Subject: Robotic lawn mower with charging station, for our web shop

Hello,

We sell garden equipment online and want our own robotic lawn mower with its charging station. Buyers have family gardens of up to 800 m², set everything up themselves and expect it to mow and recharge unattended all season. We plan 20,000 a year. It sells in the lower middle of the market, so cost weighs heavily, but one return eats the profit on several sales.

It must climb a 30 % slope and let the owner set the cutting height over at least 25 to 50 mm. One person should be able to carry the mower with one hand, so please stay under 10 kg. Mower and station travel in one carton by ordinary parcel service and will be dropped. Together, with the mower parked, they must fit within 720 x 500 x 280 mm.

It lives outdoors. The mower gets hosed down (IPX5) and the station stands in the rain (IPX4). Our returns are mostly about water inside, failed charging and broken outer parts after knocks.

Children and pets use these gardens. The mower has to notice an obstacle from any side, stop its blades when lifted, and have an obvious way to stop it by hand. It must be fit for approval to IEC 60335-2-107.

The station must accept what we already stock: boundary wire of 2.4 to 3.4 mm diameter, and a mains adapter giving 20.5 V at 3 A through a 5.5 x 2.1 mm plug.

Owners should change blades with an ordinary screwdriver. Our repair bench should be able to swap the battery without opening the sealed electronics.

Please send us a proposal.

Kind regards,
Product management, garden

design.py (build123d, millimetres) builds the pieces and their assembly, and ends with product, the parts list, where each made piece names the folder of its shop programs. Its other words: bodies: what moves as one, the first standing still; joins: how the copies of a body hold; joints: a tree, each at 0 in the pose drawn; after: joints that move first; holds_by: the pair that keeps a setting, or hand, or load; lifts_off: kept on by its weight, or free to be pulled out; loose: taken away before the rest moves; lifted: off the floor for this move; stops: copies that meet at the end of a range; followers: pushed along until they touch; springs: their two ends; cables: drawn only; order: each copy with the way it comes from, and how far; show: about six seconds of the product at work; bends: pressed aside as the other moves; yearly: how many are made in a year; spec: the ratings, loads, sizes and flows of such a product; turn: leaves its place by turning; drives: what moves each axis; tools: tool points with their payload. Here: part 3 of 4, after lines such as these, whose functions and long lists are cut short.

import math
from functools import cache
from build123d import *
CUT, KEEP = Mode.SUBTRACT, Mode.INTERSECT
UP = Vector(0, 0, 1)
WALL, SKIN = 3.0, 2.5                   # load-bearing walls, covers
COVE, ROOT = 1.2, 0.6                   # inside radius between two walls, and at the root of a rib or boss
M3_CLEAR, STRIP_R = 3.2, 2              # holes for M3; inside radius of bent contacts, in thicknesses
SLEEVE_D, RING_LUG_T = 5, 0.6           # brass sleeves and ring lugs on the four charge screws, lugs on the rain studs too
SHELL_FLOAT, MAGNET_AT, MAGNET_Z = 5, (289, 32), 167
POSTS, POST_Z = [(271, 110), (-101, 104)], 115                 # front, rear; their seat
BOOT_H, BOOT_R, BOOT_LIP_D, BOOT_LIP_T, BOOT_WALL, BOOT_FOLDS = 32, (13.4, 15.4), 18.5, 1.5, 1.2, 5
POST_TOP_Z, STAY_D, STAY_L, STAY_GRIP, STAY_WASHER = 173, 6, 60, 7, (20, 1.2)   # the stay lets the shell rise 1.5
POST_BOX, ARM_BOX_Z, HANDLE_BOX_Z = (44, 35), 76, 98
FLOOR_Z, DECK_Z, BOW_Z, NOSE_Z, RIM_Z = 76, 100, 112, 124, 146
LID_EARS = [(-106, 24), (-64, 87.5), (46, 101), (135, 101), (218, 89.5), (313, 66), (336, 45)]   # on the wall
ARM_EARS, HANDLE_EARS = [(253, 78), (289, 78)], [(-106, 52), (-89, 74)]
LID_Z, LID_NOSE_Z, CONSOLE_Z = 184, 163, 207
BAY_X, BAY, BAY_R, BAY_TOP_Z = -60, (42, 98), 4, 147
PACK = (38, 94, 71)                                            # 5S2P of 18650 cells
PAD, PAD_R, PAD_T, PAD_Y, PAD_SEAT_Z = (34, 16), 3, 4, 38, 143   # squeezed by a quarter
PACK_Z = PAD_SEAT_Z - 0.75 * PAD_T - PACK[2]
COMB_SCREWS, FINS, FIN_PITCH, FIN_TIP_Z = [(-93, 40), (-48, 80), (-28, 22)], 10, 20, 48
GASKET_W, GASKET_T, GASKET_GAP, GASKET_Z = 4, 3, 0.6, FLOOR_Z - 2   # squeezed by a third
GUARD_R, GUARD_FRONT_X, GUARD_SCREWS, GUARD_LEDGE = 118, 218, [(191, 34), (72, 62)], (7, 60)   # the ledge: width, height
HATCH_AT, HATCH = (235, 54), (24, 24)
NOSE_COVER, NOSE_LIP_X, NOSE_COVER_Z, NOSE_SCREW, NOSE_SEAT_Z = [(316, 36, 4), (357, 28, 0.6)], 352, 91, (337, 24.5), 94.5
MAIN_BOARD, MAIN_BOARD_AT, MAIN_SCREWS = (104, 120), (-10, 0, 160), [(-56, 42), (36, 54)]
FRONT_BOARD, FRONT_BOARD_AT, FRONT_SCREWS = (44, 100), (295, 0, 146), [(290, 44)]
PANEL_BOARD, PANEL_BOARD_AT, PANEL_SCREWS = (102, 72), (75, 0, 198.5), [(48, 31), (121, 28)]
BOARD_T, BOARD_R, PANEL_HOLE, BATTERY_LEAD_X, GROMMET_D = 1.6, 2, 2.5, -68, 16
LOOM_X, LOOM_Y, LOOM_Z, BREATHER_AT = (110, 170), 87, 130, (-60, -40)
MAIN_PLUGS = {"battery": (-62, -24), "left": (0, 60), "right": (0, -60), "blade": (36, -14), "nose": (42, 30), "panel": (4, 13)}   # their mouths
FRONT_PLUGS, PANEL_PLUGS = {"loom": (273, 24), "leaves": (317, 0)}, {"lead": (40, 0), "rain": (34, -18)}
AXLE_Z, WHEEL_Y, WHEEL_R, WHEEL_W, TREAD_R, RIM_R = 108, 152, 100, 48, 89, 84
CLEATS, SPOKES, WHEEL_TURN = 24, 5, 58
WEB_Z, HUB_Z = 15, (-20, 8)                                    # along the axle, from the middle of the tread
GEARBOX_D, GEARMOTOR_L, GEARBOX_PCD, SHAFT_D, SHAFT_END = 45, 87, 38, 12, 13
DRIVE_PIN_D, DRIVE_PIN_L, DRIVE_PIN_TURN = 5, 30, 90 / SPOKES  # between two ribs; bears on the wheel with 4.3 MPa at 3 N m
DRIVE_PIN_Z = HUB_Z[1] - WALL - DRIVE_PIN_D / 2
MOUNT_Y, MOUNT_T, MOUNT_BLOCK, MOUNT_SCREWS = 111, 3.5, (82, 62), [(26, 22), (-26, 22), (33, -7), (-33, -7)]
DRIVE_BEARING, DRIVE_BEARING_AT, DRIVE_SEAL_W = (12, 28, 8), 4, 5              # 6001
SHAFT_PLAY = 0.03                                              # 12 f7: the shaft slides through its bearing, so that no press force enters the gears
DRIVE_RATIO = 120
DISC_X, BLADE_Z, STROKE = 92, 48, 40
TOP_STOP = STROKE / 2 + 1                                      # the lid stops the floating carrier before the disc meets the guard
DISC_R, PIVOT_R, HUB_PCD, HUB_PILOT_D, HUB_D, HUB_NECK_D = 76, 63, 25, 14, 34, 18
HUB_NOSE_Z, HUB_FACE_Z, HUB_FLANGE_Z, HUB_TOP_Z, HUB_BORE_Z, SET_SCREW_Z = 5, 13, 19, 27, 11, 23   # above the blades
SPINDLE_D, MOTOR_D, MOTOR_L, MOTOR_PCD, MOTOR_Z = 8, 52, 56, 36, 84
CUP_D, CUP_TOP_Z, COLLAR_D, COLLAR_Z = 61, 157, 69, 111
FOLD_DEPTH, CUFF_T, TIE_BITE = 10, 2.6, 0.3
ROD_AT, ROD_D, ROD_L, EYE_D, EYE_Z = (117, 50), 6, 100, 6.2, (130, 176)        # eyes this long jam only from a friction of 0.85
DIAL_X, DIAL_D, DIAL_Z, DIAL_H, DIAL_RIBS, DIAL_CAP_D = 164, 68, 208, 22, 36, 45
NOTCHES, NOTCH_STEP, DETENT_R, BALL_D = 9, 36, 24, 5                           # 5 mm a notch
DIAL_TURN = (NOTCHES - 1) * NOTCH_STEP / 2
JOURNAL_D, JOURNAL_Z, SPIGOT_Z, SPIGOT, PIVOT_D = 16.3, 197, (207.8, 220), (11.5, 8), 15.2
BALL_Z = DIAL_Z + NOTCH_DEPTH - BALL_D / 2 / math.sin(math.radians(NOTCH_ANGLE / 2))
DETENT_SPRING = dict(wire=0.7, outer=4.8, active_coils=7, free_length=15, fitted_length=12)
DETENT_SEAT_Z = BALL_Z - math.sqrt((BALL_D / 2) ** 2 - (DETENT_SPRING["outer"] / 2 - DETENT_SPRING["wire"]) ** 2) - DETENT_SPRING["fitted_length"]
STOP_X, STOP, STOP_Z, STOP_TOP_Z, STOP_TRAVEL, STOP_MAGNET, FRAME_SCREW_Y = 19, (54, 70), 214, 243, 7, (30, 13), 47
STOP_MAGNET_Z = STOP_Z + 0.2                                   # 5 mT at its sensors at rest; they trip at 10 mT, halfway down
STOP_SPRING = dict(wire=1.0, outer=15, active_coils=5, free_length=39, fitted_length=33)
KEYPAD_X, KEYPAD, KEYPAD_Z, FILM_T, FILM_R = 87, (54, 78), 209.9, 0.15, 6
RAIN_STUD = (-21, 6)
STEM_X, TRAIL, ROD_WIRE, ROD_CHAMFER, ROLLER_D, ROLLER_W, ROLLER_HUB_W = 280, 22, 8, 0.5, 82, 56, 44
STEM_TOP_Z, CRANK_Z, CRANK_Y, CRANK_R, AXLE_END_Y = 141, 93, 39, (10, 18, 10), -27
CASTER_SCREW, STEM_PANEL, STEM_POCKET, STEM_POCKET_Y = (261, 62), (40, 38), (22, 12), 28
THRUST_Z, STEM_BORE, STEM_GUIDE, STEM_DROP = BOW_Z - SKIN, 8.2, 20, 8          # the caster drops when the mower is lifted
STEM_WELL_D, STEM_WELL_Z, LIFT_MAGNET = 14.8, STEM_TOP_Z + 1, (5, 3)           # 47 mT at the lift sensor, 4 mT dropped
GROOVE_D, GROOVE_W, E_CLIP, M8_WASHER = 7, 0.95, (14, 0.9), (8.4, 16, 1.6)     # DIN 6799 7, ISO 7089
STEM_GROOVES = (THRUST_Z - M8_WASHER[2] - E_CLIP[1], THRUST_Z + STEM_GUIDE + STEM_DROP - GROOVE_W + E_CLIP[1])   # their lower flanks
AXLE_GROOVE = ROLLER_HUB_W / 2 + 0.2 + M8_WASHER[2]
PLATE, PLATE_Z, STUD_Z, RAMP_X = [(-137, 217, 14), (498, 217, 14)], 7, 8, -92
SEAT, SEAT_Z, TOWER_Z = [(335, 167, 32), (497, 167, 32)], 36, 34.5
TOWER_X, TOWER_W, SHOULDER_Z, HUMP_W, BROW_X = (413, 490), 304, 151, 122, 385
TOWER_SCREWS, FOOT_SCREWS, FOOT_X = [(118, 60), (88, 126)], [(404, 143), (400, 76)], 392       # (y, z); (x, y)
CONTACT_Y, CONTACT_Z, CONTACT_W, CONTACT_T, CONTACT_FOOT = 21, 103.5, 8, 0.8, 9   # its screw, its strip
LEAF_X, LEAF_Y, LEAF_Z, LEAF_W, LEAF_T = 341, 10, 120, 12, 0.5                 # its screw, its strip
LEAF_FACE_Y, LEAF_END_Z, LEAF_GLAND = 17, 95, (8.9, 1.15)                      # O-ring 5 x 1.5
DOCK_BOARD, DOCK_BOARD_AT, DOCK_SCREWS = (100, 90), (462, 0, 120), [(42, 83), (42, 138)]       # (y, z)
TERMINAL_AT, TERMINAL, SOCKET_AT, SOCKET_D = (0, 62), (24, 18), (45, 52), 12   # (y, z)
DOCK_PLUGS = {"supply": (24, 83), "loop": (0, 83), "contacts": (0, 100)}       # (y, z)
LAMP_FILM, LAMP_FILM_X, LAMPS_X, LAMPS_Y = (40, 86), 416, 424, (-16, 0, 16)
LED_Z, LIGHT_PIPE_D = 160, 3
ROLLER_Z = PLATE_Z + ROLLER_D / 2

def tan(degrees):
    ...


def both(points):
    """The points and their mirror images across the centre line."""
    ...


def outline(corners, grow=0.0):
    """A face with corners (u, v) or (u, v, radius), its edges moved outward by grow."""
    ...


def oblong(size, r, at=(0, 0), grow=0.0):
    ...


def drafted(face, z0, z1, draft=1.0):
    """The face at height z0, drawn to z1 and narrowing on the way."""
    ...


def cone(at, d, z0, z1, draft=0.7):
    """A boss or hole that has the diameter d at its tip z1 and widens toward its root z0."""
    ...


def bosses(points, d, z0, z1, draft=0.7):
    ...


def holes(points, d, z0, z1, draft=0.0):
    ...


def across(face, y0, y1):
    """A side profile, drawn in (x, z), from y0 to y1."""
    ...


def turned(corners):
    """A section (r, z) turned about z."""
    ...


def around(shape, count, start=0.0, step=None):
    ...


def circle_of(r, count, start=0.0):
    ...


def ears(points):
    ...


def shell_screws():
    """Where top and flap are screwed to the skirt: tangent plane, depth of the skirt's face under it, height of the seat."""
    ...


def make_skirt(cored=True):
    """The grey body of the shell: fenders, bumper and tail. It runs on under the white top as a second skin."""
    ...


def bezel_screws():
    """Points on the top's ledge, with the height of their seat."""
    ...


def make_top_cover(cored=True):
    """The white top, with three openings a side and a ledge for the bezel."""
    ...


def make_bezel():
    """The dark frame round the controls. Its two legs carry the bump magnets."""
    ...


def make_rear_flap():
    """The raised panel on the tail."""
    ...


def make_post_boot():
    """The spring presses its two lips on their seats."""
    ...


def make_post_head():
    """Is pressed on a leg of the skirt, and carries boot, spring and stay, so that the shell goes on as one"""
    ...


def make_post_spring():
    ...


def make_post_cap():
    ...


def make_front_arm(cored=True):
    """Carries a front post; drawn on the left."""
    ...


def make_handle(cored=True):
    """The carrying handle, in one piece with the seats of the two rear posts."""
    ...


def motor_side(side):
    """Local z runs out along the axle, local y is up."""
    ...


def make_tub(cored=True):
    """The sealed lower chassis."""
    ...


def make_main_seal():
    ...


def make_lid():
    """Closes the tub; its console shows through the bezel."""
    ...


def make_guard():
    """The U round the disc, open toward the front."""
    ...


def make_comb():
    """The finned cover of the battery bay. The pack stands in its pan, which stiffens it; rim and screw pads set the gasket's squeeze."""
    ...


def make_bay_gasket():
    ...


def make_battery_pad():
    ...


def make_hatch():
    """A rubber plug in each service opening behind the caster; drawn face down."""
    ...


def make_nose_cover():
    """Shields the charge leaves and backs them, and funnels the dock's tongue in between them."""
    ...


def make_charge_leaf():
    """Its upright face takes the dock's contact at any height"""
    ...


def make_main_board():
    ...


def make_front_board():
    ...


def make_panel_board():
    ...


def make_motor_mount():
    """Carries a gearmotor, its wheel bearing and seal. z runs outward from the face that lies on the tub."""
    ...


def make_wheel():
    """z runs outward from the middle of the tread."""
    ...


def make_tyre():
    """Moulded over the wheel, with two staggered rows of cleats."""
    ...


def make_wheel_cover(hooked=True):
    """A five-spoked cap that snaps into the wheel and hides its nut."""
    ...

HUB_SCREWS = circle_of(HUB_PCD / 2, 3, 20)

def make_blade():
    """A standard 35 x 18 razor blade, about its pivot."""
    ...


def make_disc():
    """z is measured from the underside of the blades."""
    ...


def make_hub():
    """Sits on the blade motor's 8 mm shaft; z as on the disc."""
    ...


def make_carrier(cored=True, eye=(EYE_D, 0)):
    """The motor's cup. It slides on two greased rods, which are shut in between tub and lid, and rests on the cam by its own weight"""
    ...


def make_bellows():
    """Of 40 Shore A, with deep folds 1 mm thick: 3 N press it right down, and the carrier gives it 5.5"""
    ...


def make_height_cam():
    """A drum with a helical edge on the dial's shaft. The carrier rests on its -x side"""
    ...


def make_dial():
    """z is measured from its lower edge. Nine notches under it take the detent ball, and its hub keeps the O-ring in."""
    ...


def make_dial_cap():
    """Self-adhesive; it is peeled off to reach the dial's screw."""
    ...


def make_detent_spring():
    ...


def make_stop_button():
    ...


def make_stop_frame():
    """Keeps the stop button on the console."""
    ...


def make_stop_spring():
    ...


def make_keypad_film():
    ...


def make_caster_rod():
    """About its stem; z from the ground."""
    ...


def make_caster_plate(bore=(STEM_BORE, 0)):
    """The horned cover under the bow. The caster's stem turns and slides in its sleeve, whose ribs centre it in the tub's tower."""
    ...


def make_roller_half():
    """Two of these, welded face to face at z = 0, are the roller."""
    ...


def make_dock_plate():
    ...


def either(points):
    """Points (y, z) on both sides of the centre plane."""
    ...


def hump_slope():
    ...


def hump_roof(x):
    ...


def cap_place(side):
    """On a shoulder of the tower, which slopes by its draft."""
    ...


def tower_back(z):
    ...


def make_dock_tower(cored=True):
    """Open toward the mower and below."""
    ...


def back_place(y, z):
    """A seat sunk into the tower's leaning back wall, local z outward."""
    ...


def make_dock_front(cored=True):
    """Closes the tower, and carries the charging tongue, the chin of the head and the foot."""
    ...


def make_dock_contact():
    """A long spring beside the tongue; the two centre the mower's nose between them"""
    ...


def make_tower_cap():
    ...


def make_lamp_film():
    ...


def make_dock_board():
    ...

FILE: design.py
# ================================================================ Bought parts

def ring_part(bore, outside, height):
    with BuildPart() as part:
        with BuildSketch():
            Circle(outside / 2)
            if bore:
                Circle(bore / 2, mode=CUT)
        extrude(amount=height)
    return part.part


def screw(d, length, head_d, head_h):
    with BuildPart() as part:
        add(turned([(0, -length), (d * 0.3, -length), (d / 2, d * 0.3 - length), (d / 2, 0), (head_d / 2, 0), (head_d / 2, head_h * 0.4), (head_d * 0.3, head_h), (0, head_h)]))
    return part.part


def nut(d, flats, height):
    with BuildPart() as part:
        with BuildSketch():
            RegularPolygon(flats / 2, 6, major_radius=False)
            Circle(d / 2, mode=CUT)
        extrude(amount=height)
    return part.part


def o_ring(bore, cord):
    with BuildPart() as part:
        Torus((bore + cord) / 2, cord / 2)
    return part.part


def lip_seal(shaft, bore, width):
    """A radial shaft seal, whose rubber rim is 0.3 over its bore; its open side is at z = 0."""
    r = bore / 2 + 0.15
    with BuildPart() as part:
        add(turned([(r, 0), (r, width), (shaft / 2 + 1.2, width), (shaft / 2, width / 2), (shaft / 2, 1), (shaft / 2 + 1.2, 1), (shaft / 2 + 1.8, width - 1), (r - 1.3, width - 1), (r - 1.3, 0)]))
    return part.part


def make_tie(seat):
    bore = seat + 2 * (CUFF_T - TIE_BITE)
    return ring_part(bore, bore + 2, 4)


def make_e_clip():
    """DIN 6799; its mouth looks along +x."""
    with BuildPart() as clip:
        with BuildSketch():
            Circle(E_CLIP[0] / 2)
            Circle(GROOVE_D / 2, mode=CUT)
            Polygon((0, -2.9), (2, -2.9), (8, -3.5), (8, 3.5), (2, 2.9), (0, 2.9), align=None, mode=CUT)
        extrude(amount=E_CLIP[1])
    return clip.part


def make_post_screw():
    """With a washer that its rolled thread keeps on; z = 0 is the washer's face."""
    with BuildPart() as part:
        add([Pos(0, 0, STAY_WASHER[1]) * screw(3.9, 75, 7.4, 3.2), cone((0, 0), STAY_WASHER[0], 0, STAY_WASHER[1], 0)])
    return part.part

def make_ring_lug():
    """For M3; its barrel points along +x."""
    with BuildPart() as lug:
        with BuildSketch():
            Circle(3.5)
            Rectangle(10, 3, align=(Align.MIN, Align.CENTER))
            Circle(M3_CLEAR / 2, mode=CUT)
        extrude(amount=RING_LUG_T)
        with BuildSketch(Plane.YZ.offset(6)):
            with Locations((0, 1.8)):
                Circle(1.7)
        extrude(amount=4)
    return lug.part


def make_grommet():
    """Seals the battery's lead in the roof of the bay; z = 0 is the roof's underside."""
    r = GROMMET_D / 2
    with BuildPart() as grommet:
        add(turned([(4.5, -1.5), (r, -1.5), (r + 1.2, 0), (r + 0.6, 0), (r + 0.6, WALL), (r + 2, WALL), (r + 2, WALL + 1.5), (2, WALL + 1.5), (2, WALL), (3.4, 0)]))
    return grommet.part


def make_ball():
    with BuildPart() as ball:
        Sphere(BALL_D / 2)
    return ball.part


def make_set_screw():
    with BuildPart() as part:
        bosses([(0, 0)], 4, 0, -5, 0)
    return part.part


def make_blade_screw():
    """M4 with a shoulder 6 x 1.2 on which the blade swings; z as on the disc."""
    with BuildPart() as part:
        add(turned([(0, -2.6), (3.4, -2.6), (5, -1.3), (5, -0.3), (3, -0.3), (3, 0.9), (2, 0.9), (2, 8.6), (0, 8.6)]))
        add([drafted(oblong(size, 0), -2.6, -1.2, 0) for size in ((4.6, 1), (1, 4.6))], mode=CUT)
    return part.part


def make_push_clip():
    """A push-on retaining ring for 8 mm rod; it bears with its raised middle."""
    with BuildPart() as clip:
        add(turned([(ROD_WIRE / 2, 0), (5.8, 0), (7.7, 0.7), (7.7, 1.2), (5.8, 0.6), (ROD_WIRE / 2, 1.2)]))
    return clip.part


def make_gearmotor():
    """Three planetary stages, the brushless motor and its Hall cap; z = 0 is the mounting face."""
    r = GEARBOX_D / 2
    with BuildPart() as case:
        add(turned([(SHAFT_D / 2 + 0.03, 2), (12.5, 2), (12.5, 0), (r - 0.5, 0), (r, -0.5), (r, -48), (r - 1.5, -48), (r - 1.5, 7 - GEARMOTOR_L), (r - 2.5, 7 - GEARMOTOR_L),
                    (r - 2.5, 1 - GEARMOTOR_L), (r - 3.5, -GEARMOTOR_L), (0, -GEARMOTOR_L), (0, -18), (13.05, -18), (13.05, -13), (SHAFT_D / 2 + 0.03, -13)]))
        holes(circle_of(GEARBOX_PCD / 2, 4, 45), 3, 0, -9)
    return case.part


def make_wheel_shaft():
    """The gearmotor's output, 12 f7, with a hole for the wheel's cross pin and an M8 end. The nut clamps its washer on the shoulder."""
    hub, r = [WHEEL_Y + z - MOUNT_Y for z in HUB_Z], (SHAFT_D - SHAFT_PLAY) / 2
    with BuildPart() as shaft:
        add(turned([(0, -17.95), (13, -17.95), (13, -13.05), (r, -13.05), (r, hub[1] - 0.4), (r - 0.4, hub[1]), (4, hub[1]), (4, hub[1] + SHAFT_END - 0.6), (3.4, hub[1] + SHAFT_END), (0, hub[1] + SHAFT_END)]))
        add(Plane.YZ * cone((0, WHEEL_Y + DRIVE_PIN_Z - MOUNT_Y), DRIVE_PIN_D, -r - 1, r + 1, 0), mode=CUT)
    return shaft.part


def make_drive_pin():
    """A slotted spring pin as it sits in its hole; it is driven in with the shaft on a V-block."""
    with BuildPart() as pin:
        with BuildSketch():
            Circle(DRIVE_PIN_D / 2 + 0.01)
            Circle(DRIVE_PIN_D / 2 - 1, mode=CUT)
            Rectangle(DRIVE_PIN_D, 0.6, align=(Align.MIN, Align.CENTER), mode=CUT)
        extrude(amount=DRIVE_PIN_L)
    return pin.part


def make_blade_motor():
    r = MOTOR_D / 2
    with BuildPart() as case:
        add(turned([(SPINDLE_D / 2 + 0.03, -1.5), (7.9, -1.5), (7.9, 0), (r, 0), (r, 9), (r - 0.8, 9), (r - 0.8, MOTOR_L - 9), (r, MOTOR_L - 9), (r, MOTOR_L - 2), (r - 2, MOTOR_L),
                    (0, MOTOR_L), (0, MOTOR_L - 10), (14.05, MOTOR_L - 10), (14.05, 10), (SPINDLE_D / 2 + 0.03, 10)]))
        holes(circle_of(MOTOR_PCD / 2, 4, 45), 4, 0, 7)
    return case.part


def make_blade_rotor():
    end = BLADE_Z + HUB_BORE_Z - MOTOR_Z
    with BuildPart() as rotor:
        add(turned([(0, end), (SPINDLE_D / 2 - 0.7, end), (SPINDLE_D / 2, end + 0.7), (SPINDLE_D / 2, 10.05), (14, 10.05), (14, MOTOR_L - 10.05), (0, MOTOR_L - 10.05)]))
        add(drafted(oblong((2, 10), 0, (SPINDLE_D / 2 + 0.5, 0)), end + 8, end + 16, 0), mode=CUT)   # the flat ends short of the tip, so the hub can't drop
    return rotor.part


def make_battery():
    """Ten 18650 cells between two holders; the protection board lies in the upper one."""
    with BuildPart() as pack:
        with BuildSketch(Plane.XY, Plane.XY.offset(PACK[2] - 9)):
            RectangleRounded(*PACK[:2], 4)
        extrude(amount=9)
        with BuildSketch():
            with GridLocations(18.8, 18.7, 2, 5):
                Circle(9.15)
        extrude(amount=PACK[2])
        chamfer(pack.edges().group_by(Axis.Z)[0], ROOT)
    return pack.part


def make_terminal():
    """A two-pole spring terminal for the boundary wire; two sprung arms snap behind the wall."""
    end, catch = TERMINAL[0] / 2 - 0.1, -WALL - 0.1
    with BuildPart() as part:
        add([drafted(oblong(TERMINAL, 1, grow=-0.1), 0, -9, 0), drafted(oblong(TERMINAL, 1, grow=2), 0, 2, 0), *(drafted(oblong((8, 12), 1, (x, 0)), 2, 7, 5) for x in (-5.5, 5.5))])
        add(around(across(outline([(end - 0.5, catch), (end + 0.6, catch), (end, catch - 3), (end - 0.5, catch - 3)]), -4, 4), 2))
        add(around(drafted(oblong((1.2, TERMINAL[1]), 0, (end - 1.5, 0)), 0, -8, 0), 2), mode=CUT)
    return part.part


def make_socket():
    with BuildPart() as part:
        add(turned([(0, -16), (SOCKET_D / 2, -16), (SOCKET_D / 2, 0), (8, 0), (8, 2), (2.9, 2), (2.9, -8), (1, -8), (1, 0), (0, 0)]))
    return part.part


# ================================================================ Assembly

def down(points, z):
    """Places for screws that are driven downward."""
    return [Pos(x, y, z) for x, y in points]


def up(points, z):
    """Places for screws that are driven upward."""
    return [Pos(x, y, z) * Rot(X=180) for x, y in points]


def backward(points, x):
    """Places for screws that are driven into the dock from its front."""
    return [Pos(x, y, z) * Rot(Y=-90) for y, z in points]


def names(piece, *numbers):
    """Copies 1 to n of a piece, or first to last."""
    return [f"{piece}-{k}" for k in range(numbers[0] if numbers[1:] else 1, numbers[-1] + 1)]


SIDES = (-1, 1)   # right, left
MOUNTS = [motor_side(s) * Pos(0, 0, MOUNT_Y) for s in SIDES]
SHAFTS = [m * Rot(Z=WHEEL_TURN + DRIVE_PIN_TURN) for m in MOUNTS]
WHEELS = [m * Rot(Z=WHEEL_TURN) * Pos(0, 0, WHEEL_Y - MOUNT_Y) for m in MOUNTS]
DISC = Pos(DISC_X, 0, BLADE_Z)
PIVOTS = [DISC * Rot(Z=120 * k) * Pos(PIVOT_R, 0, 0) for k in range(3)]
ROLLER = Pos(STEM_X - TRAIL, 0, ROLLER_Z)
POST_XY, STAY_Z = both(POSTS), POST_TOP_Z - SKIN - STAY_L
BOX_Z = [ARM_BOX_Z] * 2 + [HANDLE_BOX_Z] * 2
LEAVES = [Pos(LEAF_X, s * LEAF_Y, LEAF_Z) * Rot(Z=90 * s) for s in SIDES]
CONTACTS = [Plane((TOWER_X[0], s * CONTACT_Y, CONTACT_Z), x_dir=(0, -s, 0), z_dir=(-1, 0, 0)).location for s in SIDES]
CONTACT_LUGS = [Plane((TOWER_X[0] + WALL, s * CONTACT_Y, CONTACT_Z), x_dir=UP, z_dir=(1, 0, 0)).location for s in SIDES]

if __name__ == "__main__":
    tapping, small = screw(3.9, 13, 7.4, 3.2), screw(2.9, 9.5, 5.5, 2.4)
    m3, m3_nut, m4, magnet = screw(3, 10, 5.7, 1.65), nut(3, 5.5, 4), screw(4, 8, 7.6, 2.2), ring_part(0, 10, 3)
    wheel, tyre, wheel_cover, mount, gearmotor, shaft = make_wheel(), make_tyre(), make_wheel_cover(), make_motor_mount(), make_gearmotor(), make_wheel_shaft()
    boot, head, post_spring, post_cap, arm = make_post_boot(), make_post_head(), make_post_spring(), make_post_cap(), make_front_arm()
    blade, blade_screw, roller_half, leaf, pad = make_blade(), make_blade_screw(), make_roller_half(), make_charge_leaf(), make_battery_pad()
    contact, tower_cap, lug, e_clip, hatch, post_screw = make_dock_contact(), make_tower_cap(), make_ring_lug(), make_e_clip(), make_hatch(), make_post_screw()
    washer = ring_part(*M8_WASHER)
    assembly = Compound(children=[
        Pos() * make_dock_plate(),  # Dock plate-1
        Pos() * make_dock_tower(),  # Dock tower-1
        Pos() * make_dock_front(),  # Dock front-1
        *[cap_place(s) * tower_cap for s in SIDES],  # Tower cap
        *[cap_place(s) * Pos(0, 0, -WALL) * Rot(X=180) * tapping for s in SIDES],  # Cap screw
        Pos(LAMP_FILM_X, 0, hump_roof(LAMP_FILM_X)) * Rot(Y=math.degrees(math.atan(hump_slope()))) * make_lamp_film(),  # Lamp film-1
        Plane(DOCK_BOARD_AT, x_dir=(0, -1, 0), z_dir=(-1, 0, 0)).location * make_dock_board(),  # Dock board-1
        *[p * small for p in backward(either(DOCK_SCREWS), DOCK_BOARD_AT[0] - BOARD_T)],  # Dock board screw
        back_place(*TERMINAL_AT) * make_terminal(),  # Loop terminal-1
        back_place(*SOCKET_AT) * make_socket(),  # Supply socket-1
        back_place(*SOCKET_AT) * Pos(0, 0, -WALL) * Rot(X=180) * nut(SOCKET_D, 18, 6),  # Socket nut-1
        *[p * contact for p in CONTACTS],  # Dock contact
        *[p * Pos(0, 0, CONTACT_T) * m3 for p in CONTACTS],  # Contact screw
        *[p * Pos(0, 0, -WALL) * ring_part(M3_CLEAR, SLEEVE_D, WALL) for p in CONTACTS],  # Contact sleeve
        *[p * lug for p in CONTACT_LUGS],  # Contact lug
        *[p * Pos(0, 0, RING_LUG_T) * m3_nut for p in CONTACT_LUGS],  # Contact nut
        *[p * tapping for p in backward(either(TOWER_SCREWS), DOCK_BOARD_AT[0] - SKIN)],  # Tower screw
        *[Pos(x, y, TOWER_Z + WALL + 0.42 - (TOWER_X[0] - x) * tan(0.6)) * tapping for x, y in both(FOOT_SCREWS)],  # Foot screw
        Pos() * make_tub(),  # Tub-1
        Pos() * make_main_seal(),  # Main seal-1
        Pos() * make_lid(),  # Lid-1
        *[p * tapping for p in down(ears(LID_EARS), RIM_Z + WALL)],  # Lid screw
        Pos(*BREATHER_AT, LID_Z) * ring_part(0, 12, 0.3),  # Breather-1
        Pos() * make_guard(),  # Guard-1
        *[p * tapping for p in up(both(GUARD_SCREWS), DECK_Z - SKIN)],  # Guard screw
        Pos() * make_comb(),  # Comb-1
        *[p * tapping for p in up(both(COMB_SCREWS), FLOOR_Z - WALL)],  # Comb screw
        Pos(BAY_X, 0, GASKET_Z) * make_bay_gasket(),  # Bay gasket-1
        Pos(BAY_X, 0, PACK_Z) * make_battery(),  # Battery-1
        *[Pos(BAY_X, s * PAD_Y, PACK_Z + PACK[2]) * pad for s in SIDES],  # Battery pad
        Pos(BATTERY_LEAD_X, 0, BAY_TOP_Z) * make_grommet(),  # Lead grommet-1
        Pos() * make_handle(),  # Handle-1
        *[p * tapping for p in up(ears(HANDLE_EARS), POST_Z - WALL)],  # Handle screw
        *[p * arm for p in (Pos(), Pos(2 * POSTS[0][0], 0, 0) * Rot(Z=180))],  # Front arm
        *[p * tapping for p in up(ears(ARM_EARS), POST_Z - WALL)],  # Arm screw
        *[p * hatch for p in down(both([HATCH_AT]), BOW_Z)],  # Hatch
        Pos() * make_nose_cover(),  # Nose cover-1
        *[p * screw(3.9, 38, 7.4, 3.2) for p in up(both([NOSE_SCREW]), NOSE_SEAT_Z)],  # Nose screw
        *[p * Pos(0, 0, -LEAF_T) * leaf for p in LEAVES],  # Charge leaf
        *[p * Pos(0, 0, -LEAF_T) * Rot(X=180) * screw(3, 14, 5.7, 1.65) for p in LEAVES],  # Leaf screw
        *[p * ring_part(M3_CLEAR, SLEEVE_D, NOSE_Z + WALL - LEAF_Z) for p in LEAVES],  # Leaf sleeve
        *[p * Pos(0, 0, LEAF_GLAND[1] / 2) * o_ring(SLEEVE_D, 1.5) for p in LEAVES],  # Leaf seal
        *[p * Pos(0, 0, NOSE_Z + WALL - LEAF_Z) * lug for p in LEAVES],  # Leaf lug
        *[p * Pos(0, 0, NOSE_Z + WALL - LEAF_Z + RING_LUG_T) * m3_nut for p in LEAVES],  # Leaf nut
        Pos(*MAIN_BOARD_AT) * make_main_board(),  # Main board-1
        *[p * small for p in down(both(MAIN_SCREWS), MAIN_BOARD_AT[2] + BOARD_T)],  # Main board screw
        Pos(*FRONT_BOARD_AT) * make_front_board(),  # Front board-1
        *[p * small for p in down(both(FRONT_SCREWS), FRONT_BOARD_AT[2] + BOARD_T)],  # Front board screw
        Pos(*PANEL_BOARD_AT) * make_panel_board(),  # Panel board-1
        *[p * screw(2.2, 6.5, 4.2, 1.8) for p in up(both(PANEL_SCREWS), PANEL_BOARD_AT[2])],  # Panel board screw
        Pos(KEYPAD_X, 0, KEYPAD_Z) * make_keypad_film(),  # Keypad film-1
        *[p * m3 for p in down(both([RAIN_STUD]), CONSOLE_Z)],  # Rain stud
        *[p * lug for p in up(both([RAIN_STUD]), CONSOLE_Z - WALL)],  # Rain lug
        *[p * m3_nut for p in up(both([RAIN_STUD]), CONSOLE_Z - WALL - RING_LUG_T)],  # Rain nut
        Pos(STOP_X, 0, 0) * make_stop_button(),  # Stop button-1
        Pos(*STOP_MAGNET, STOP_MAGNET_Z) * ring_part(0, 6, 3),  # Stop magnet-1
        Pos(STOP_X, 0, CONSOLE_Z) * make_stop_spring(),  # Stop spring-1
        Pos(STOP_X, 0, 0) * make_stop_frame(),  # Stop frame-1
        *[p * small for p in down(both([(STOP_X, FRAME_SCREW_Y)]), CONSOLE_Z + SKIN)],  # Frame screw
        *[m * mount for m in MOUNTS],  # Motor mount
        *[m * Pos(0, 0, 0.5) * o_ring(48, 2) for m in MOUNTS],  # Mount seal
        *[m * p * tapping for m in MOUNTS for p in down(MOUNT_SCREWS, MOUNT_T)],  # Mount screw
        *[m * gearmotor for m in MOUNTS],  # Gearmotor
        *[s * shaft for s in SHAFTS],  # Wheel shaft
        *[m * p * screw(3, 10, 5.5, 3) for m in MOUNTS for p in down(circle_of(GEARBOX_PCD / 2, 4, 45), MOUNT_T)],  # Gearmotor screw
        *[m * Pos(0, 0, DRIVE_BEARING_AT) * ring_part(17.7, *DRIVE_BEARING[1:]) for m in MOUNTS],  # Wheel bearing outer
        *[m * Pos(0, 0, DRIVE_BEARING_AT) * ring_part(SHAFT_D, 17.1, DRIVE_BEARING[2]) for m in MOUNTS],  # Wheel bearing inner
        *[m * Pos(0, 0, DRIVE_BEARING_AT + DRIVE_BEARING[2]) * lip_seal(SHAFT_D - SHAFT_PLAY, DRIVE_BEARING[1], DRIVE_SEAL_W) for m in MOUNTS],  # Wheel seal
        *[w * Rot(Z=DRIVE_PIN_TURN) * Pos(-DRIVE_PIN_L / 2, 0, DRIVE_PIN_Z) * Rot(Y=90) * make_drive_pin() for w in WHEELS],  # Drive pin
        *[w * wheel for w in WHEELS],  # Wheel
        *[w * tyre for w in WHEELS],  # Tyre
        *[w * wheel_cover for w in WHEELS],  # Wheel cover
        *[w * Pos(0, 0, HUB_Z[1]) * washer for w in WHEELS],  # Wheel washer
        *[w * Pos(0, 0, HUB_Z[1] + M8_WASHER[2]) * nut(8, 13, 9.2) for w in WHEELS],  # Wheel nut
        *[p * ring_part(0, ROD_D, ROD_L) for p in down(both([ROD_AT]), DECK_Z + WALL)],  # Guide rod
        Pos() * make_carrier(),  # Carrier-1
        Pos(DISC_X, 0, 0) * make_bellows(),  # Bellows-1
        Pos(DISC_X, 0, DECK_Z + 5) * make_tie(COLLAR_D),  # Lower tie-1
        Pos(DISC_X, 0, CUP_TOP_Z - WALL - 4) * make_tie(CUP_D - 0.2),  # Upper tie-1
        Pos(DISC_X, 0, MOTOR_Z) * make_blade_motor(),  # Blade motor-1
        Pos(DISC_X, 0, MOTOR_Z) * make_blade_rotor(),  # Blade rotor-1
        *[Pos(DISC_X, 0, 0) * p * m4 for p in up(circle_of(MOTOR_PCD / 2, 4, 45), MOTOR_Z - WALL)],  # Motor screw
        Pos(DISC_X, 0, MOTOR_Z - WALL + 1) * Rot(X=180) * lip_seal(SPINDLE_D, 16, 5),  # Spindle seal-1
        DISC * make_hub(),  # Hub-1
        DISC * Pos(SPINDLE_D / 2 + 4.5, 0, SET_SCREW_Z) * Rot(Y=90) * make_set_screw(),  # Set screw-1
        DISC * make_disc(),  # Disc-1
        *[DISC * p * m4 for p in up(HUB_SCREWS, HUB_FACE_Z - WALL)],  # Disc screw
        *[p * blade for p in PIVOTS],  # Blade
        *[p * blade_screw for p in PIVOTS],  # Blade screw
        *[p * Pos(0, 0, 4.8) * nut(4, 7, 3.2) for p in PIVOTS],  # Blade nut
        Pos(DIAL_X, 0, 0) * make_height_cam(),  # Height cam-1
        Pos(DIAL_X, 0, CONSOLE_Z - 1.6) * o_ring(16, 2),  # Dial seal-1
        Pos(DIAL_X, 0, DIAL_Z) * make_dial(),  # Dial-1
        Pos(DIAL_X, 0, SPIGOT_Z[1] + SKIN) * tapping,  # Dial screw-1
        Pos(DIAL_X, 0, DIAL_Z + DIAL_H - SKIN) * make_dial_cap(),  # Dial cap-1
        Pos(DIAL_X + DETENT_R, 0, DETENT_SEAT_Z) * make_detent_spring(),  # Detent spring-1
        Pos(DIAL_X + DETENT_R, 0, BALL_Z) * make_ball(),  # Detent ball-1
        Pos(STEM_X, 0, 0) * make_caster_rod(),  # Caster rod-1
        Pos() * make_caster_plate(),  # Caster plate-1
        *[p * tapping for p in up(both([CASTER_SCREW]), THRUST_Z)],  # Caster screw
        Pos(STEM_X, 0, THRUST_Z - M8_WASHER[2]) * washer,  # Stem washer-1
        *[Pos(STEM_X, 0, z) * e_clip for z in (STEM_GROOVES[0], THRUST_Z + STEM_GUIDE + STEM_DROP)],  # Stem clip
        Pos(STEM_X, 0, STEM_TOP_Z - LIFT_MAGNET[1]) * ring_part(0, *LIFT_MAGNET),  # Lift magnet-1
        ROLLER * Rot(X=90) * Pos(0, 0, ROLLER_HUB_W / 2 + 0.2) * make_push_clip(),  # Axle clip-1
        ROLLER * Rot(X=-90) * Pos(0, 0, AXLE_GROOVE - M8_WASHER[2]) * washer,  # Axle washer-1
        ROLLER * Rot(X=-90) * Pos(0, 0, AXLE_GROOVE) * e_clip,  # Axle circlip-1
        *[ROLLER * p * roller_half for p in (Rot(X=90), Rot(X=90) * Rot(Y=180))],  # Roller half
        *[Pos(*p, z) * post_cap for p, z in zip(POST_XY, BOX_Z)],  # Post cap
        *[p * boot for p in down(POST_XY, POST_Z)],  # Post boot
        *[p * post_spring for p in down(POST_XY, POST_Z + BOOT_LIP_T)],  # Post spring
        *[p * head for p in down(POST_XY, POST_Z + BOOT_H)],  # Post head
        *[p * ring_part(4.2, STAY_D, STAY_L) for p in down(POST_XY, STAY_Z)],  # Post stay
        *[p * post_screw for p in up(POST_XY, STAY_Z)],  # Post screw
        Pos() * make_skirt(),  # Skirt-1
        Pos() * make_top_cover(),  # Top cover-1
        Pos() * make_bezel(),  # Bezel-1
        Pos() * make_rear_flap(),  # Rear flap-1
        *[p * small for plane, _, seat in shell_screws() for p in up(both([tuple(plane.origin)[:2]]), seat - SKIN)],  # Shell screw
        *[p * screw(2.9, 13, 5.5, 2.4) for x, y, seat in bezel_screws() for p in up(both([(x, y)]), seat - 4.4)],  # Bezel screw
        *[p * magnet for p in down(both([MAGNET_AT]), MAGNET_Z)],  # Bump magnet
    ])


# ================================================================ Product

GREY, DARK, WHITE, RED, BLACK = "#474d60 plastic", "#34363f plastic", "#f1f2f6 plastic", "#d2232a plastic", "#24262e plastic"
MADE = {   # material, finish
    "Skirt": ("PP", GREY), "Top cover": ("ASA", WHITE), "Bezel": ("ASA", DARK), "Rear flap": ("ASA", GREY),
    "Post boot": ("rubber EPDM", "black rubber"), "Post head": ("acetal (POM)", BLACK), "Post cap": ("PP", DARK),
    "Post spring": ("stainless steel 304", "stainless steel"), "Front arm": ("PP-GF30", DARK), "Handle": ("PP-GF30", DARK),
    "Tub": ("PP-GF30", DARK), "Lid": ("PC-ABS", DARK), "Main seal": ("silicone", "white rubber"), "Guard": ("PP-GF30", DARK), "Comb": ("PP-GF30", DARK),
    "Bay gasket": ("foam", "black foam"), "Battery pad": ("foam", "black foam"), "Hatch": ("rubber EPDM", "black rubber"), "Nose cover": ("PP", DARK),
    "Charge leaf": ("phosphor bronze", "nickel"), "Main board": ("FR4", "green"), "Front board": ("FR4", "green"), "Panel board": ("FR4", "green"),
    "Keypad film": ("PET", "clear"), "Stop button": ("ASA", RED), "Stop frame": ("ASA", DARK), "Stop spring": ("stainless steel 304", "stainless steel"),
    "Motor mount": ("PA6-GF30", DARK), "Wheel": ("PP-GF30", DARK), "Tyre": ("TPE", "#353947 plastic"), "Wheel cover": ("PP", "#3d4254 plastic"),
    "Carrier": ("PA6-GF30", BLACK), "Bellows": ("rubber EPDM", "black rubber"), "Hub": ("aluminium 6061-T6", "aluminium"), "Disc": ("PA6-GF30", BLACK),
    "Blade": ("stainless steel 420", "stainless steel"), "Height cam": ("acetal (POM)", WHITE), "Dial": ("ASA", RED), "Dial cap": ("ASA", DARK),
    "Detent spring": ("stainless steel 304", "stainless steel"), "Caster rod": ("stainless steel 304", "stainless steel"), "Roller half": ("PP", BLACK), "Caster plate": ("acetal (POM)", DARK),
    "Dock plate": ("PP", "#2c3040 plastic"), "Dock tower": ("ASA", "#3a3f52 plastic"), "Dock front": ("ASA", "#2c3040 plastic"), "Tower cap": ("ASA", "#3a3f52 plastic"),
    "Lamp film": ("PET", "clear"), "Dock board": ("FR4", "green"), "Dock contact": ("phosphor bronze", "nickel")}
STANDARD = {   # the disc's screws and the set screw have a locking patch
    "TAPPING 3.9x13": ["Cap screw", "Tower screw", "Foot screw", "Lid screw", "Guard screw", "Comb screw", "Handle screw", "Arm screw", "Mount screw", "Dial screw", "Caster screw"], "TAPPING 3.9x38": ["Nose screw"],
    "TAPPING 2.9x9.5": ["Dock board screw", "Main board screw", "Front board screw", "Frame screw", "Shell screw"], "TAPPING 2.9x13": ["Bezel screw"], "TAPPING 2.2x6.5": ["Panel board screw"],
    "ISO7380 M3x10": ["Contact screw"], "ISO10511 M3": ["Contact nut", "Leaf nut", "Rain nut"], "ORING 5x1.5": ["Leaf seal"], "DIN6799 7": ["Stem clip", "Axle circlip"], "MAGNET 5x3": ["Lift magnet"],
    "ISO7380 M4x8": ["Disc screw"], "ISO4032 M4": ["Blade nut"], "ISO4026 M4x5": ["Set screw"], "ISO7089 M8": ["Wheel washer", "Stem washer", "Axle washer"], "ISO7040 M8": ["Wheel nut"], "ISO4035 M12x1": ["Socket nut"],
    "ISO2338 6x100": ["Guide rod"], "BALL 5": ["Detent ball"], "MAGNET 10x3": ["Bump magnet"], "MAGNET 6x3": ["Stop magnet"], "ORING 48x2": ["Mount seal"], "ORING 16x2": ["Dial seal"],
    "BEARING 6001": ["Wheel bearing outer", "Wheel bearing inner"]}
GEARMOTOR = f"brushless geared motor 18 V 15 W, {DRIVE_RATIO}:1 in three stages, 29 rpm, with Hall sensors"
BLADE_MOTOR = "brushless motor 18 V 60 W, 2800 rpm, with Hall sensors"


def tapped(points, d, pitch, z0, z1, male=False):
    return [{"male": male, "d": d, "pitch": pitch, "from": [x, y, z0], "to": [x, y, z1]} for x, y in points]


def unit(name, material, finish, grams, **more):
    return {"bought": name, "material": material, "finish": finish, "grams": grams, **more}


PIECES = {name: {"folder": name.lower().replace(" ", "_"), "material": material, "finish": finish} for name, (material, finish) in MADE.items()}
PIECES |= {name: {"bought": size, **({} if size.startswith(("ORING", "MAGNET", "BEARING")) else {"finish": "stainless steel"})} for size, group in STANDARD.items() for name in group}
PIECES |= {
    "Gearmotor": unit(GEARMOTOR, "steel", "zinc steel", 620, threads=tapped(circle_of(GEARBOX_PCD / 2, 4, 45), 3, 0.5, 0, -9)),
    "Wheel shaft": unit(GEARMOTOR, "steel", "steel", 75, threads=tapped([(0, 0)], 8, 1.25, WHEEL_Y + HUB_Z[1] - MOUNT_Y, WHEEL_Y + HUB_Z[1] - MOUNT_Y + SHAFT_END, True)),
    "Blade motor": unit(BLADE_MOTOR, "aluminium", "aluminium", 400, threads=tapped(circle_of(MOTOR_PCD / 2, 4, 45), 4, 0.7, 0, 7)),
    "Blade rotor": unit(BLADE_MOTOR, "steel", "steel", 170),
    "Battery": unit("lithium-ion battery pack 18 V 5 Ah, 5S2P, with protection board, thermistor and keyed socket", "plastic", "#3b62c4 plastic", 560),
    "Leaf sleeve": unit("brass spacer 5 x 3.2 x 7, nickel plated", "brass", "nickel", 0.7), "Contact sleeve": unit("brass spacer 5 x 3.2 x 3, nickel plated", "brass", "nickel", 0.3),
    **{name: unit("crimp ring terminal M3, tinned, 10 A", "copper", "tin", 0.5) for name in ("Leaf lug", "Contact lug", "Rain lug")},
    "Wheel seal": unit("radial shaft seal 12 x 28 x 5", "rubber NBR", "black rubber", 4), "Spindle seal": unit("radial shaft seal 8 x 16 x 5", "rubber NBR", "black rubber", 1.5),
    "Blade screw": unit("blade shoulder screw M4 x 8, with locking patch", "stainless steel", "blackened steel", 2, threads=tapped([(0, 0)], 4, 0.7, 0.9, 8.6, True)),
    **{name: unit(f"sealing screw M{d} x {length}, with an O-ring under its head and a locking patch", "stainless steel", "stainless steel", d / 3, threads=tapped([(0, 0)], d, pitch, 0, -length, True))
       for name, d, pitch, length in (("Gearmotor screw", 3, 0.5, 10), ("Leaf screw", 3, 0.5, 14), ("Rain stud", 3, 0.5, 10), ("Motor screw", 4, 0.7, 8))},
    "Breather": unit("watertight vent membrane 12 mm, on a self-adhesive polyester backing", "PET", "white plastic", 0.1), "Lead grommet": unit("sealing grommet 16 x 4, for a wall of 3", "rubber EPDM", "black rubber", 1.5),
    "Post stay": unit("spacer tube 6 x 4.2 x 60", "stainless steel", "stainless steel", 6),
    "Post screw": unit("pan head screw for plastics 3.9 x 75, with captive washer 20", "stainless steel", "stainless steel", 9, threads=tapped([(0, 0)], 3.9, -1.35, -55, STAY_WASHER[1] - 75, True)),
    "Axle clip": unit("push-on retaining clip 8", "spring steel", "zinc steel", 0.5), "Drive pin": unit("slotted spring pin ISO 8752 5 x 30", "stainless steel", "stainless steel", 2.8),
    "Lower tie": unit("cable tie 4 x 280", "PA6", "black plastic", 1), "Upper tie": unit("cable tie 4 x 250", "PA6", "black plastic", 1),
    "Loop terminal": unit("two-pole spring terminal for panels, 24 V 3 A", "plastic", "black plastic", 6), "Supply socket": unit("sealed DC socket 5.5 x 2.1 for panels, 24 V 5 A", "plastic", "black plastic", 5, threads=tapped([(0, 0)], SOCKET_D, 1, -1, -16, True))}
PIECES["Dock contact"]["flexible"] = True
PIECES["Hub"]["threads"] = tapped(HUB_SCREWS, 4, 0.7, HUB_FACE_Z, HUB_FLANGE_Z) + [
    {"male": False, "d": 4, "pitch": 0.7, "from": [HUB_NECK_D / 2, 0, SET_SCREW_Z], "to": [SPINDLE_D / 2 - 0.5, 0, SET_SCREW_Z]}]


def copies(**counts):
    return [c for piece, n in counts.items() for c in names(piece.replace("_", " "), n)]


def put(what, way=None, travel=25, **more):
    return {"put": [what] if isinstance(what, str) else what, **({"from": way, "travel": travel} if way else {}), **more}


def group(name, *steps):
    return {"group": name, "steps": list(steps)}

ABOVE, BELOW, AHEAD, BEHIND, LEFT, RIGHT = [0, 0, 1], [0, 0, -1], [1, 0, 0], [-1, 0, 0], [0, 1, 0], [0, -1, 0]
SHOULDER = list(cap_place(1).z_axis.direction)


def drive_steps(k):
    """The bearing is pressed into the bare mount by its outer ring, the gearmotor's shaft slides through it, and the mount goes into the tub's side."""
    out, into = (RIGHT, LEFT) if k == 1 else (LEFT, RIGHT)
    return [group(f"drive {k}", put(f"Motor mount-{k}"), put([f"Wheel bearing outer-{k}", f"Wheel bearing inner-{k}"], out), put([f"Gearmotor-{k}", f"Wheel shaft-{k}"], into, 75),
                  put(names("Gearmotor screw", 4 * k - 3, 4 * k), out), put(f"Wheel seal-{k}", out, 60), put(f"Mount seal-{k}", into, 95)),
            put(f"@drive {k}", out, 100), put(names("Mount screw", 4 * k - 3, 4 * k), out)]


def wheel_steps(k):
    out = RIGHT if k == 1 else LEFT
    return [put(f"Drive pin-{k}", list(SHAFTS[k - 1].x_axis.direction), 30), group(f"wheel {k}", put(f"Wheel-{k}"), put(f"Tyre-{k}", in_place="poured")), put(f"@wheel {k}", out, 55),
            put(f"Wheel washer-{k}", out), put(f"Wheel nut-{k}", out), put(f"Wheel cover-{k}", out, 30)]


def hinge(name, on, moves, at, axis, **more):
    return {"name": name, "type": "hinge", "on": on, "moves": moves, "at": list(at), "axis": axis, **more}


def slide(name, on, moves, at, axis, low, high, **more):
    return {"name": name, "type": "slide", "on": on, "moves": moves, "at": list(at), "axis": axis, "range": [low, high], **more}


def cable(d, colour, *points):
    return {"d": d, "finish": f"{colour} rubber", "through": [list(p) if isinstance(p[0], str) else ["chassis", *p] for p in points]}


RUN_OUT, SWING = 620, 50
ROLLED, SPUN = math.degrees(RUN_OUT / WHEEL_R), SWING * WHEEL_Y / WHEEL_R
CASTER_ROLL = math.degrees(2 * RUN_OUT / ROLLER_D)
BOARD_Z, FRONT_Z, LOOP_Z = MAIN_BOARD_AT[2] + 5, FRONT_BOARD_AT[2] + BOARD_T, PACK_Z + PACK[2] + 2.2

product = {
    "name": "Robotic lawn mower for 800 m2, with its dock",
    "yearly": 20000,
    "pieces": PIECES,
    "bodies": {
        "dock": ["Dock plate-1"],
        "chassis": copies(Tub=1, Main_seal=1, Lid=1, Lid_screw=14, Breather=1, Lead_grommet=1, Leaf_seal=2, Guard=1, Guard_screw=4, Comb=1, Comb_screw=6, Bay_gasket=1, Battery=1, Battery_pad=2, Handle=1, Handle_screw=4,
                          Front_arm=2, Arm_screw=4, Hatch=2, Nose_cover=1, Nose_screw=2, Charge_leaf=2, Leaf_screw=2, Leaf_sleeve=2, Leaf_lug=2, Leaf_nut=2, Main_board=1, Main_board_screw=4, Front_board=1,
                          Front_board_screw=2, Panel_board=1, Panel_board_screw=4, Keypad_film=1, Rain_stud=2, Rain_lug=2, Rain_nut=2, Stop_spring=1, Stop_frame=1, Frame_screw=2, Motor_mount=2,
                          Mount_seal=2, Mount_screw=8, Gearmotor=2, Gearmotor_screw=8, Wheel_bearing_outer=2, Wheel_seal=2, Guide_rod=2, Bellows=1, Lower_tie=1, Dial_seal=1,
                          Detent_spring=1, Caster_plate=1, Caster_screw=2, Post_cap=4, Post_boot=4, Post_spring=4),
        **{body: [f"{p}-{k}" for p in ("Wheel", "Tyre", "Wheel cover", "Wheel washer", "Wheel nut", "Wheel shaft", "Drive pin", "Wheel bearing inner")] for k, body in ((1, "right wheel"), (2, "left wheel"))},
        "shell": copies(Skirt=1, Top_cover=1, Bezel=1, Rear_flap=1, Shell_screw=12, Bezel_screw=6, Bump_magnet=2, Post_head=4, Post_stay=4, Post_screw=4),
        # The upper tie is wound round the bellows' top cuff, and clamps it on the carrier
        "carrier": copies(Carrier=1, Blade_motor=1, Motor_screw=4, Spindle_seal=1, Upper_tie=1),
        "disc": copies(Disc=1, Blade_rotor=1, Hub=1, Set_screw=1, Disc_screw=3, Blade_screw=3, Blade_nut=3),
        **{f"blade {k}": [f"Blade-{k}"] for k in (1, 2, 3)},
        "dial": copies(Dial=1, Height_cam=1, Dial_screw=1, Dial_cap=1), "detent": ["Detent ball-1"], "stop button": ["Stop button-1", "Stop magnet-1"],
        "caster": copies(Caster_rod=1, Stem_washer=1, Stem_clip=2, Lift_magnet=1, Axle_clip=1, Axle_washer=1, Axle_circlip=1), "roller": names("Roller half", 2)},
    "joins": [
        ["Lamp film-1", "Dock tower-1", "glue"], ["Loop terminal-1", "Dock tower-1", "snap"], ["Keypad film-1", "Lid-1", "glue"],
        ["Lead grommet-1", "Tub-1", "snap"], ["Stop magnet-1", "Stop button-1", "glue"], ["Dial cap-1", "Dial-1", "glue"], ["Spindle seal-1", "Carrier-1", "press"],
        ["Lower tie-1", "Bellows-1", "tie"], ["Roller half-1", "Roller half-2", "weld"], ["Breather-1", "Lid-1", "glue"], ["Lift magnet-1", "Caster rod-1", "glue"],
        *([copy, "Disc-1", "press"] for copy in names("Blade nut", 3)),
        ["Axle clip-1", "Caster rod-1", "clamp"], *([copy, "Caster rod-1", "snap"] for copy in ("Stem clip-1", "Stem clip-2", "Axle circlip-1")),
        *([f"Post head-{k}", other, "press"] for k in range(1, 5) for other in ("Skirt-1", f"Post stay-{k}")),
        *([f"Post cap-{k}", box, "snap"] for k, box in enumerate(["Front arm-1", "Front arm-2", "Handle-1", "Handle-1"], 1)),
        *([f"{a}-{k}", b.format(k), how] for k in (1, 2) for a, b, how in (
            ("Battery pad", "Battery-1", "glue"), ("Bump magnet", "Bezel-1", "glue"), ("Wheel bearing outer", "Motor mount-{}", "press"),
            ("Wheel bearing inner", "Wheel shaft-{}", "glue"),   # medium-strength retaining compound, so that the ring can't creep on the shaft
            ("Wheel seal", "Motor mount-{}", "press"), ("Tyre", "Wheel-{}", "overmould"), ("Wheel cover", "Wheel-{}", "snap"),
            ("Drive pin", "Wheel shaft-{}", "press"), ("Hatch", "Tub-1", "snap")))],
    "joints": [
        {"name": "travel", "type": "turn-slide", "on": "dock", "moves": "chassis", "at": [0, 0, STUD_Z], "axis": BEHIND, "about": ABOVE,
         "range": {"slide": [0, RUN_OUT], "turn": [-180, 180]}, "after": {"travel.slide": RUN_OUT}, "loose": True, "lifts_off": True},
        hinge("right drive", "chassis", "right wheel", (0, -MOUNT_Y - 8, AXLE_Z), LEFT), hinge("left drive", "chassis", "left wheel", (0, MOUNT_Y + 8, AXLE_Z), LEFT),
        hinge("height dial", "chassis", "dial", (DIAL_X, 0, JOURNAL_Z + 4), ABOVE, range=[-DIAL_TURN, DIAL_TURN], holds_by=["Detent ball-1", "Dial-1"]),
        slide("detent", "chassis", "detent", (DIAL_X + DETENT_R, 0, BALL_Z), ABOVE, -1.2, 0),
        slide("cutting height", "chassis", "carrier", (ROD_AT[0], -ROD_AT[1], sum(EYE_Z) / 2), ABOVE, -STROKE / 2, TOP_STOP),
        hinge("disc", "carrier", "disc", (DISC_X, 0, MOTOR_Z), ABOVE),
        *(hinge(f"blade {k}", "disc", f"blade {k}", p.position, ABOVE) for k, p in enumerate(PIVOTS, 1)),
        {"name": "caster swivel", "type": "turn-slide", "on": "chassis", "moves": "caster", "at": [STEM_X, 0, THRUST_Z + STEM_GUIDE / 2], "axis": ABOVE,
         "range": {"slide": [-STEM_DROP, 0], "turn": [-180, 180]}, "after": {"travel.slide": RUN_OUT}, "holds_by": "load", "lifted": True},
        hinge("caster roll", "caster", "roller", ROLLER.position, LEFT),
        # The shell also gives 5 mm to each side, and rises 1.5
        slide("shell float", "chassis", "shell", (POSTS[0][0], POSTS[0][1], POST_Z + BOOT_H), AHEAD, -SHELL_FLOAT, SHELL_FLOAT),
        slide("stop", "chassis", "stop button", (STOP_X, 0, STOP_Z + 8), ABOVE, -STOP_TRAVEL, 0)],
    "stops": [*({"joint": "height dial", "at": s * DIAL_TURN, "between": ["Height cam-1", "Tub-1"]} for s in SIDES),
              {"joint": "shell float", "at": -SHELL_FLOAT, "between": ["Skirt-1", "Lid-1"]}, {"joint": "shell float", "at": SHELL_FLOAT, "between": ["Skirt-1", "Handle-1"]},
              {"joint": "caster swivel.slide", "at": 0, "between": ["Stem washer-1", "Caster plate-1"]}, {"joint": "caster swivel.slide", "at": -STEM_DROP, "between": ["Stem clip-2", "Caster plate-1"]},
              {"joint": "stop", "at": -STOP_TRAVEL, "between": ["Stop button-1", "Lid-1"]}, {"joint": "stop", "at": 0, "between": ["Stop button-1", "Stop frame-1"]}],
    "followers": [{"joint": "cutting height", "between": ["Carrier-1", "Height cam-1"], "toward": -1}, {"joint": "detent", "between": ["Detent ball-1", "Dial-1"], "toward": 1}],
    "springs": [
        {"copy": "Stop spring-1", "from": ["chassis", [STOP_X, 0, CONSOLE_Z]], "to": ["stop button", [STOP_X, 0, CONSOLE_Z + STOP_SPRING["fitted_length"]]]},
        {"copy": "Detent spring-1", "from": ["chassis", [DIAL_X + DETENT_R, 0, DETENT_SEAT_Z]], "to": ["detent", [DIAL_X + DETENT_R, 0, DETENT_SEAT_Z + DETENT_SPRING["fitted_length"]]]},
        *({"copy": f"Post spring-{k}", "from": ["chassis", [*p, POST_Z + BOOT_LIP_T]], "to": ["shell", [*p, POST_Z + BOOT_H - BOOT_LIP_T]]} for k, p in enumerate(POST_XY, 1)),
        {"copy": "Bellows-1", "from": ["chassis", [DISC_X, 0, DECK_Z + WALL + 0.5]], "to": ["carrier", [DISC_X, 0, CUP_TOP_Z - WALL]]},
        *({"copy": f"Post boot-{k}", "from": ["chassis", [*p, POST_Z]], "to": ["shell", [*p, POST_Z + BOOT_H]]} for k, p in enumerate(POST_XY, 1))],
    "bends": [[f"Dock contact-{k}", f"Charge leaf-{k}"] for k in (1, 2)],
    "drives": [*({"joint": f"{side} drive", "by": [f"Gearmotor-{k}", f"Wheel shaft-{k}"], "rated": 3, "peak": 6, "speed": 174, "brake": False} for k, side in ((1, "right"), (2, "left"))),
               {"joint": "disc", "by": ["Blade motor-1", "Blade rotor-1"], "rated": 0.2, "peak": 0.3, "speed": 16800, "brake": False}],
    "tools": [{"on": "Disc-1", "at": [DISC_X, 0, BLADE_Z], "payload_kg": 0}],
    # Supply: an outside charger gives the dock 20.5 V and holds its current to 3 A. The dock board drives the boundary loop, and measures its current.
    # Its contacts are dead until it has found the mower's resistor between them.
    # Charge rail 20.5 V, 3 A: leaves - front board - nose loom - main board (fuse, shunt, charge switch, diode) - battery, which fills to 20 V.
    # The controller closes the charge switch only between 0 and 45 C at the pack's thermistor, and opens it when the current has fallen to 0.25 A.
    # Battery rail 18 V (20 at most), 6 A, 11 A peak: battery lead - 15 A fuse - main switch - three bridges, and converters for 12 V, 5 V and 3.3 V, 0.6 A.
    # The first key closes the main switch and the controller holds it; switched off, the mower draws nothing.
    # Each wheel motor (1 A, 2.5 peak) and the blade motor (3.9 A, 6 peak) has its own bridge and one lead with three phases and its Hall sensors.
    # Front board, by the nose loom: two boundary coils, the lift sensor over the caster's stem, two three-axis sensors under the shell's magnets.
    # Panel board, by its lead: keys, display, rain studs, two stop sensors.
    # Stop button, lift sensor and blade overcurrent each clear a latch that cuts the blade's rail and shorts the windings of all three motors, without the controller.
    # The controller is the second channel. It also stops the disc if the shell rises, or if the mower tilts or both wheels run free, as when it is lifted by the tail.
    # The leads of battery and panel have a loop, so that they are unplugged with the pack drawn out or the lid lifted.
    "cables": [
        cable(4, "red", ([-72, -24, LOOP_Z], AHEAD), ([-60, -24, LOOP_Z], AHEAD), ([-44, -8, LOOP_Z], LEFT), ([-44, 12.5, LOOP_Z], LEFT), ([-56, 25, LOOP_Z], BEHIND), ([BATTERY_LEAD_X, 12.5, LOOP_Z], RIGHT),
              ([BATTERY_LEAD_X, 0, LOOP_Z + 12.5], ABOVE), ([BATTERY_LEAD_X, 0, 158], ABOVE), ([BATTERY_LEAD_X - 14, 0, 172], BEHIND), ([-95, -12, 170], RIGHT),
              ([-83, -24, BOARD_Z + 2], AHEAD), ([*MAIN_PLUGS["battery"], BOARD_Z + 1], AHEAD)),
        *(cable(4, "black", ([0, s * (MOUNT_Y - GEARMOTOR_L), AXLE_Z + 8], [0, -s, 0]), ([0, s * 11, AXLE_Z + 20.5], ABOVE), ([0, s * 24, 141], [0, s, 0]), ([0, s * 68, 141], [0, s, 0]), ([0, s * 80, 153], ABOVE),
                ([0, s * 68, BOARD_Z], [0, -s, 0]), ([*MAIN_PLUGS[name], BOARD_Z], [0, -s, 0])) for s, name in zip(SIDES, ("right", "left"))),
        cable(4, "black", ("carrier", [DISC_X, 12, MOTOR_Z + MOTOR_L], ABOVE), ("carrier", [DISC_X, 12, 154], ABOVE), ("carrier", [DISC_X, -2, 167], RIGHT), ("carrier", [DISC_X - 6, -34, 167], [-0.4, -1, 0]),
              ([60, -42, 180], [-1, 0.6, 0.3]), ([43, -24, 186], [-0.5, 1, 0]), ([*MAIN_PLUGS["blade"], BOARD_Z + 7], BELOW)),
        cable(4, "grey", ([*MAIN_PLUGS["nose"], BOARD_Z], AHEAD), ([50, 34, BOARD_Z], [1, 0.8, 0]), ([62, 60, 160], [0.4, 1, -0.4]), ([LOOM_X[0] - 10, LOOM_Y, LOOM_Z], AHEAD), ([LOOM_X[1] + 15, LOOM_Y, LOOM_Z], AHEAD),
              ([232, 52, 143], [1, -0.9, 0.3]), ([262, 26, FRONT_Z + 3], [1, -0.4, 0]), ([*FRONT_PLUGS["loom"], FRONT_Z + 3], AHEAD)),
        *(cable(2, colour, ([LEAF_X, s * (LEAF_Y + 10), NOSE_Z + WALL + 1.8], [0, s, 0]), ([LEAF_X - 2, s * 27, 137], ABOVE), ([335, s * 18, FRONT_Z + 1], [-0.3, -s, 0.2]), ([324, s * 1.3, FRONT_Z + 3], BEHIND),
                ([FRONT_PLUGS["leaves"][0], s * 1.3, FRONT_Z + 3], BEHIND)) for s, colour in ((1, "red"), (-1, "black"))),
        *(cable(2, colour, ([MAIN_PLUGS["panel"][0] + s, MAIN_PLUGS["panel"][1], BOARD_Z + 3], ABOVE), ([-4, 20, 184 + s], [-1, 1, 0]), ([-14, 37, 186 + s], LEFT), ([1, 50, 186 + s], AHEAD),
                ([16, 36, 184 + s], RIGHT), ([26, 11, 181 + s], [0.7, -1, 0]),
                ([PANEL_PLUGS["lead"][0], PANEL_PLUGS["lead"][1] + s, PANEL_BOARD_AT[2] - 6], ABOVE)) for s, colour in ((1.1, "white"), (-1.1, "black"))),
        *(cable(1.5, "yellow", ([RAIN_STUD[0] + 10, s * RAIN_STUD[1], CONSOLE_Z - WALL - 1.8], AHEAD), ([27, PANEL_PLUGS["rain"][1] + s, 186], AHEAD),
                ([PANEL_PLUGS["rain"][0], PANEL_PLUGS["rain"][1] + s, PANEL_BOARD_AT[2] - 6], ABOVE)) for s in SIDES),
        *(cable(2, colour, ("dock", [TOWER_X[0] + WALL + 1.8, s * CONTACT_Y, CONTACT_Z + 10], ABOVE), ("dock", [428, s * 16, CONTACT_Z + 17], [1, -0.5 * s, -0.3]), ("dock", [DOCK_BOARD_AT[0] - 10, s * 2, DOCK_PLUGS["contacts"][1]], AHEAD))
          for s, colour in ((1, "red"), (-1, "black"))),
        *(cable(3, colour, ("dock", [tower_back(z + 16) - depth, y, z], BEHIND), ("dock", [440, (y + DOCK_PLUGS[name][0]) / 2, 69], ABOVE), ("dock", [DOCK_BOARD_AT[0] - 10, *DOCK_PLUGS[name]], AHEAD))
          for (y, z), depth, colour, name in ((TERMINAL_AT, 9, "green", "loop"), (SOCKET_AT, 16, "black", "supply"))),
        # Flexible light pipes from the dock's three lamps to its top
        *({"d": LIGHT_PIPE_D, "finish": "clear", "through": [["dock", [DOCK_BOARD_AT[0] - 8, y, LED_Z], BEHIND], ["dock", [LAMPS_X, y, LED_Z + 30], ABOVE], ["dock", [LAMPS_X, y, hump_roof(LAMPS_X) - 0.6], ABOVE]]}
          for y in LAMPS_Y)],
    "order": [
        put("Dock plate-1"),
        group("tower", put("Dock tower-1"), put("Loop terminal-1", AHEAD), put("Supply socket-1", AHEAD), put("Socket nut-1", BEHIND), put(names("Tower cap", 2), SHOULDER),
              put(names("Cap screw", 2), [-v for v in SHOULDER]), put("Lamp film-1", ABOVE), put("Dock board-1", BEHIND, 90), put(names("Dock board screw", 4), BEHIND, 90),
              group("front", put("Dock front-1"), put(names("Contact sleeve", 2), AHEAD), put(names("Dock contact", 2), BELOW), put(names("Contact screw", 2), BEHIND),
                    put(names("Contact lug", 2), AHEAD), put(names("Contact nut", 2), AHEAD)),
              put("@front", BEHIND, 85), put(names("Tower screw", 4), BEHIND, 65)),
        put("@tower", ABOVE, 30), put(names("Foot screw", 4), ABOVE),
        group("mower", put("Tub-1"), put(names("Guide rod", 2), ABOVE, 50), put(names("Hatch", 2), BELOW), put("Lead grommet-1", ABOVE),
              put(names("Leaf sleeve", 2), BELOW), put(names("Leaf seal", 2), BELOW), put(names("Charge leaf", 2), BELOW), put(names("Leaf screw", 2), BELOW, 45),
              put(names("Leaf lug", 2), ABOVE), put(names("Leaf nut", 2), ABOVE), put("Nose cover-1", BELOW, 35), put(names("Nose screw", 2), BELOW, 50),
              group("caster", put("Caster rod-1"), put("Lift magnet-1", ABOVE), put("Axle circlip-1", BEHIND), put("Axle washer-1", RIGHT, 55),
                    group("roller", put("Roller half-1"), put("Roller half-2", LEFT)), put("@roller", RIGHT, 60), put("Axle clip-1", RIGHT),
                    put("Stem clip-1", BEHIND), put("Stem washer-1", ABOVE, 40), put("Caster plate-1", ABOVE, 40), put("Stem clip-2", BEHIND)),
              put("@caster", BELOW, 50), put(names("Caster screw", 2), BELOW, 80),
              *drive_steps(1), *drive_steps(2),
              put("Height cam-1", ABOVE, 45), put("Bellows-1", ABOVE, 50), put("Lower tie-1", in_place="tied"),
              group("cup", put("Carrier-1"), put("Spindle seal-1", BELOW), put(["Blade motor-1", "Blade rotor-1"], ABOVE, 105), put(names("Motor screw", 4), BELOW),
                    put("Hub-1", BELOW), put("Set screw-1", AHEAD)),
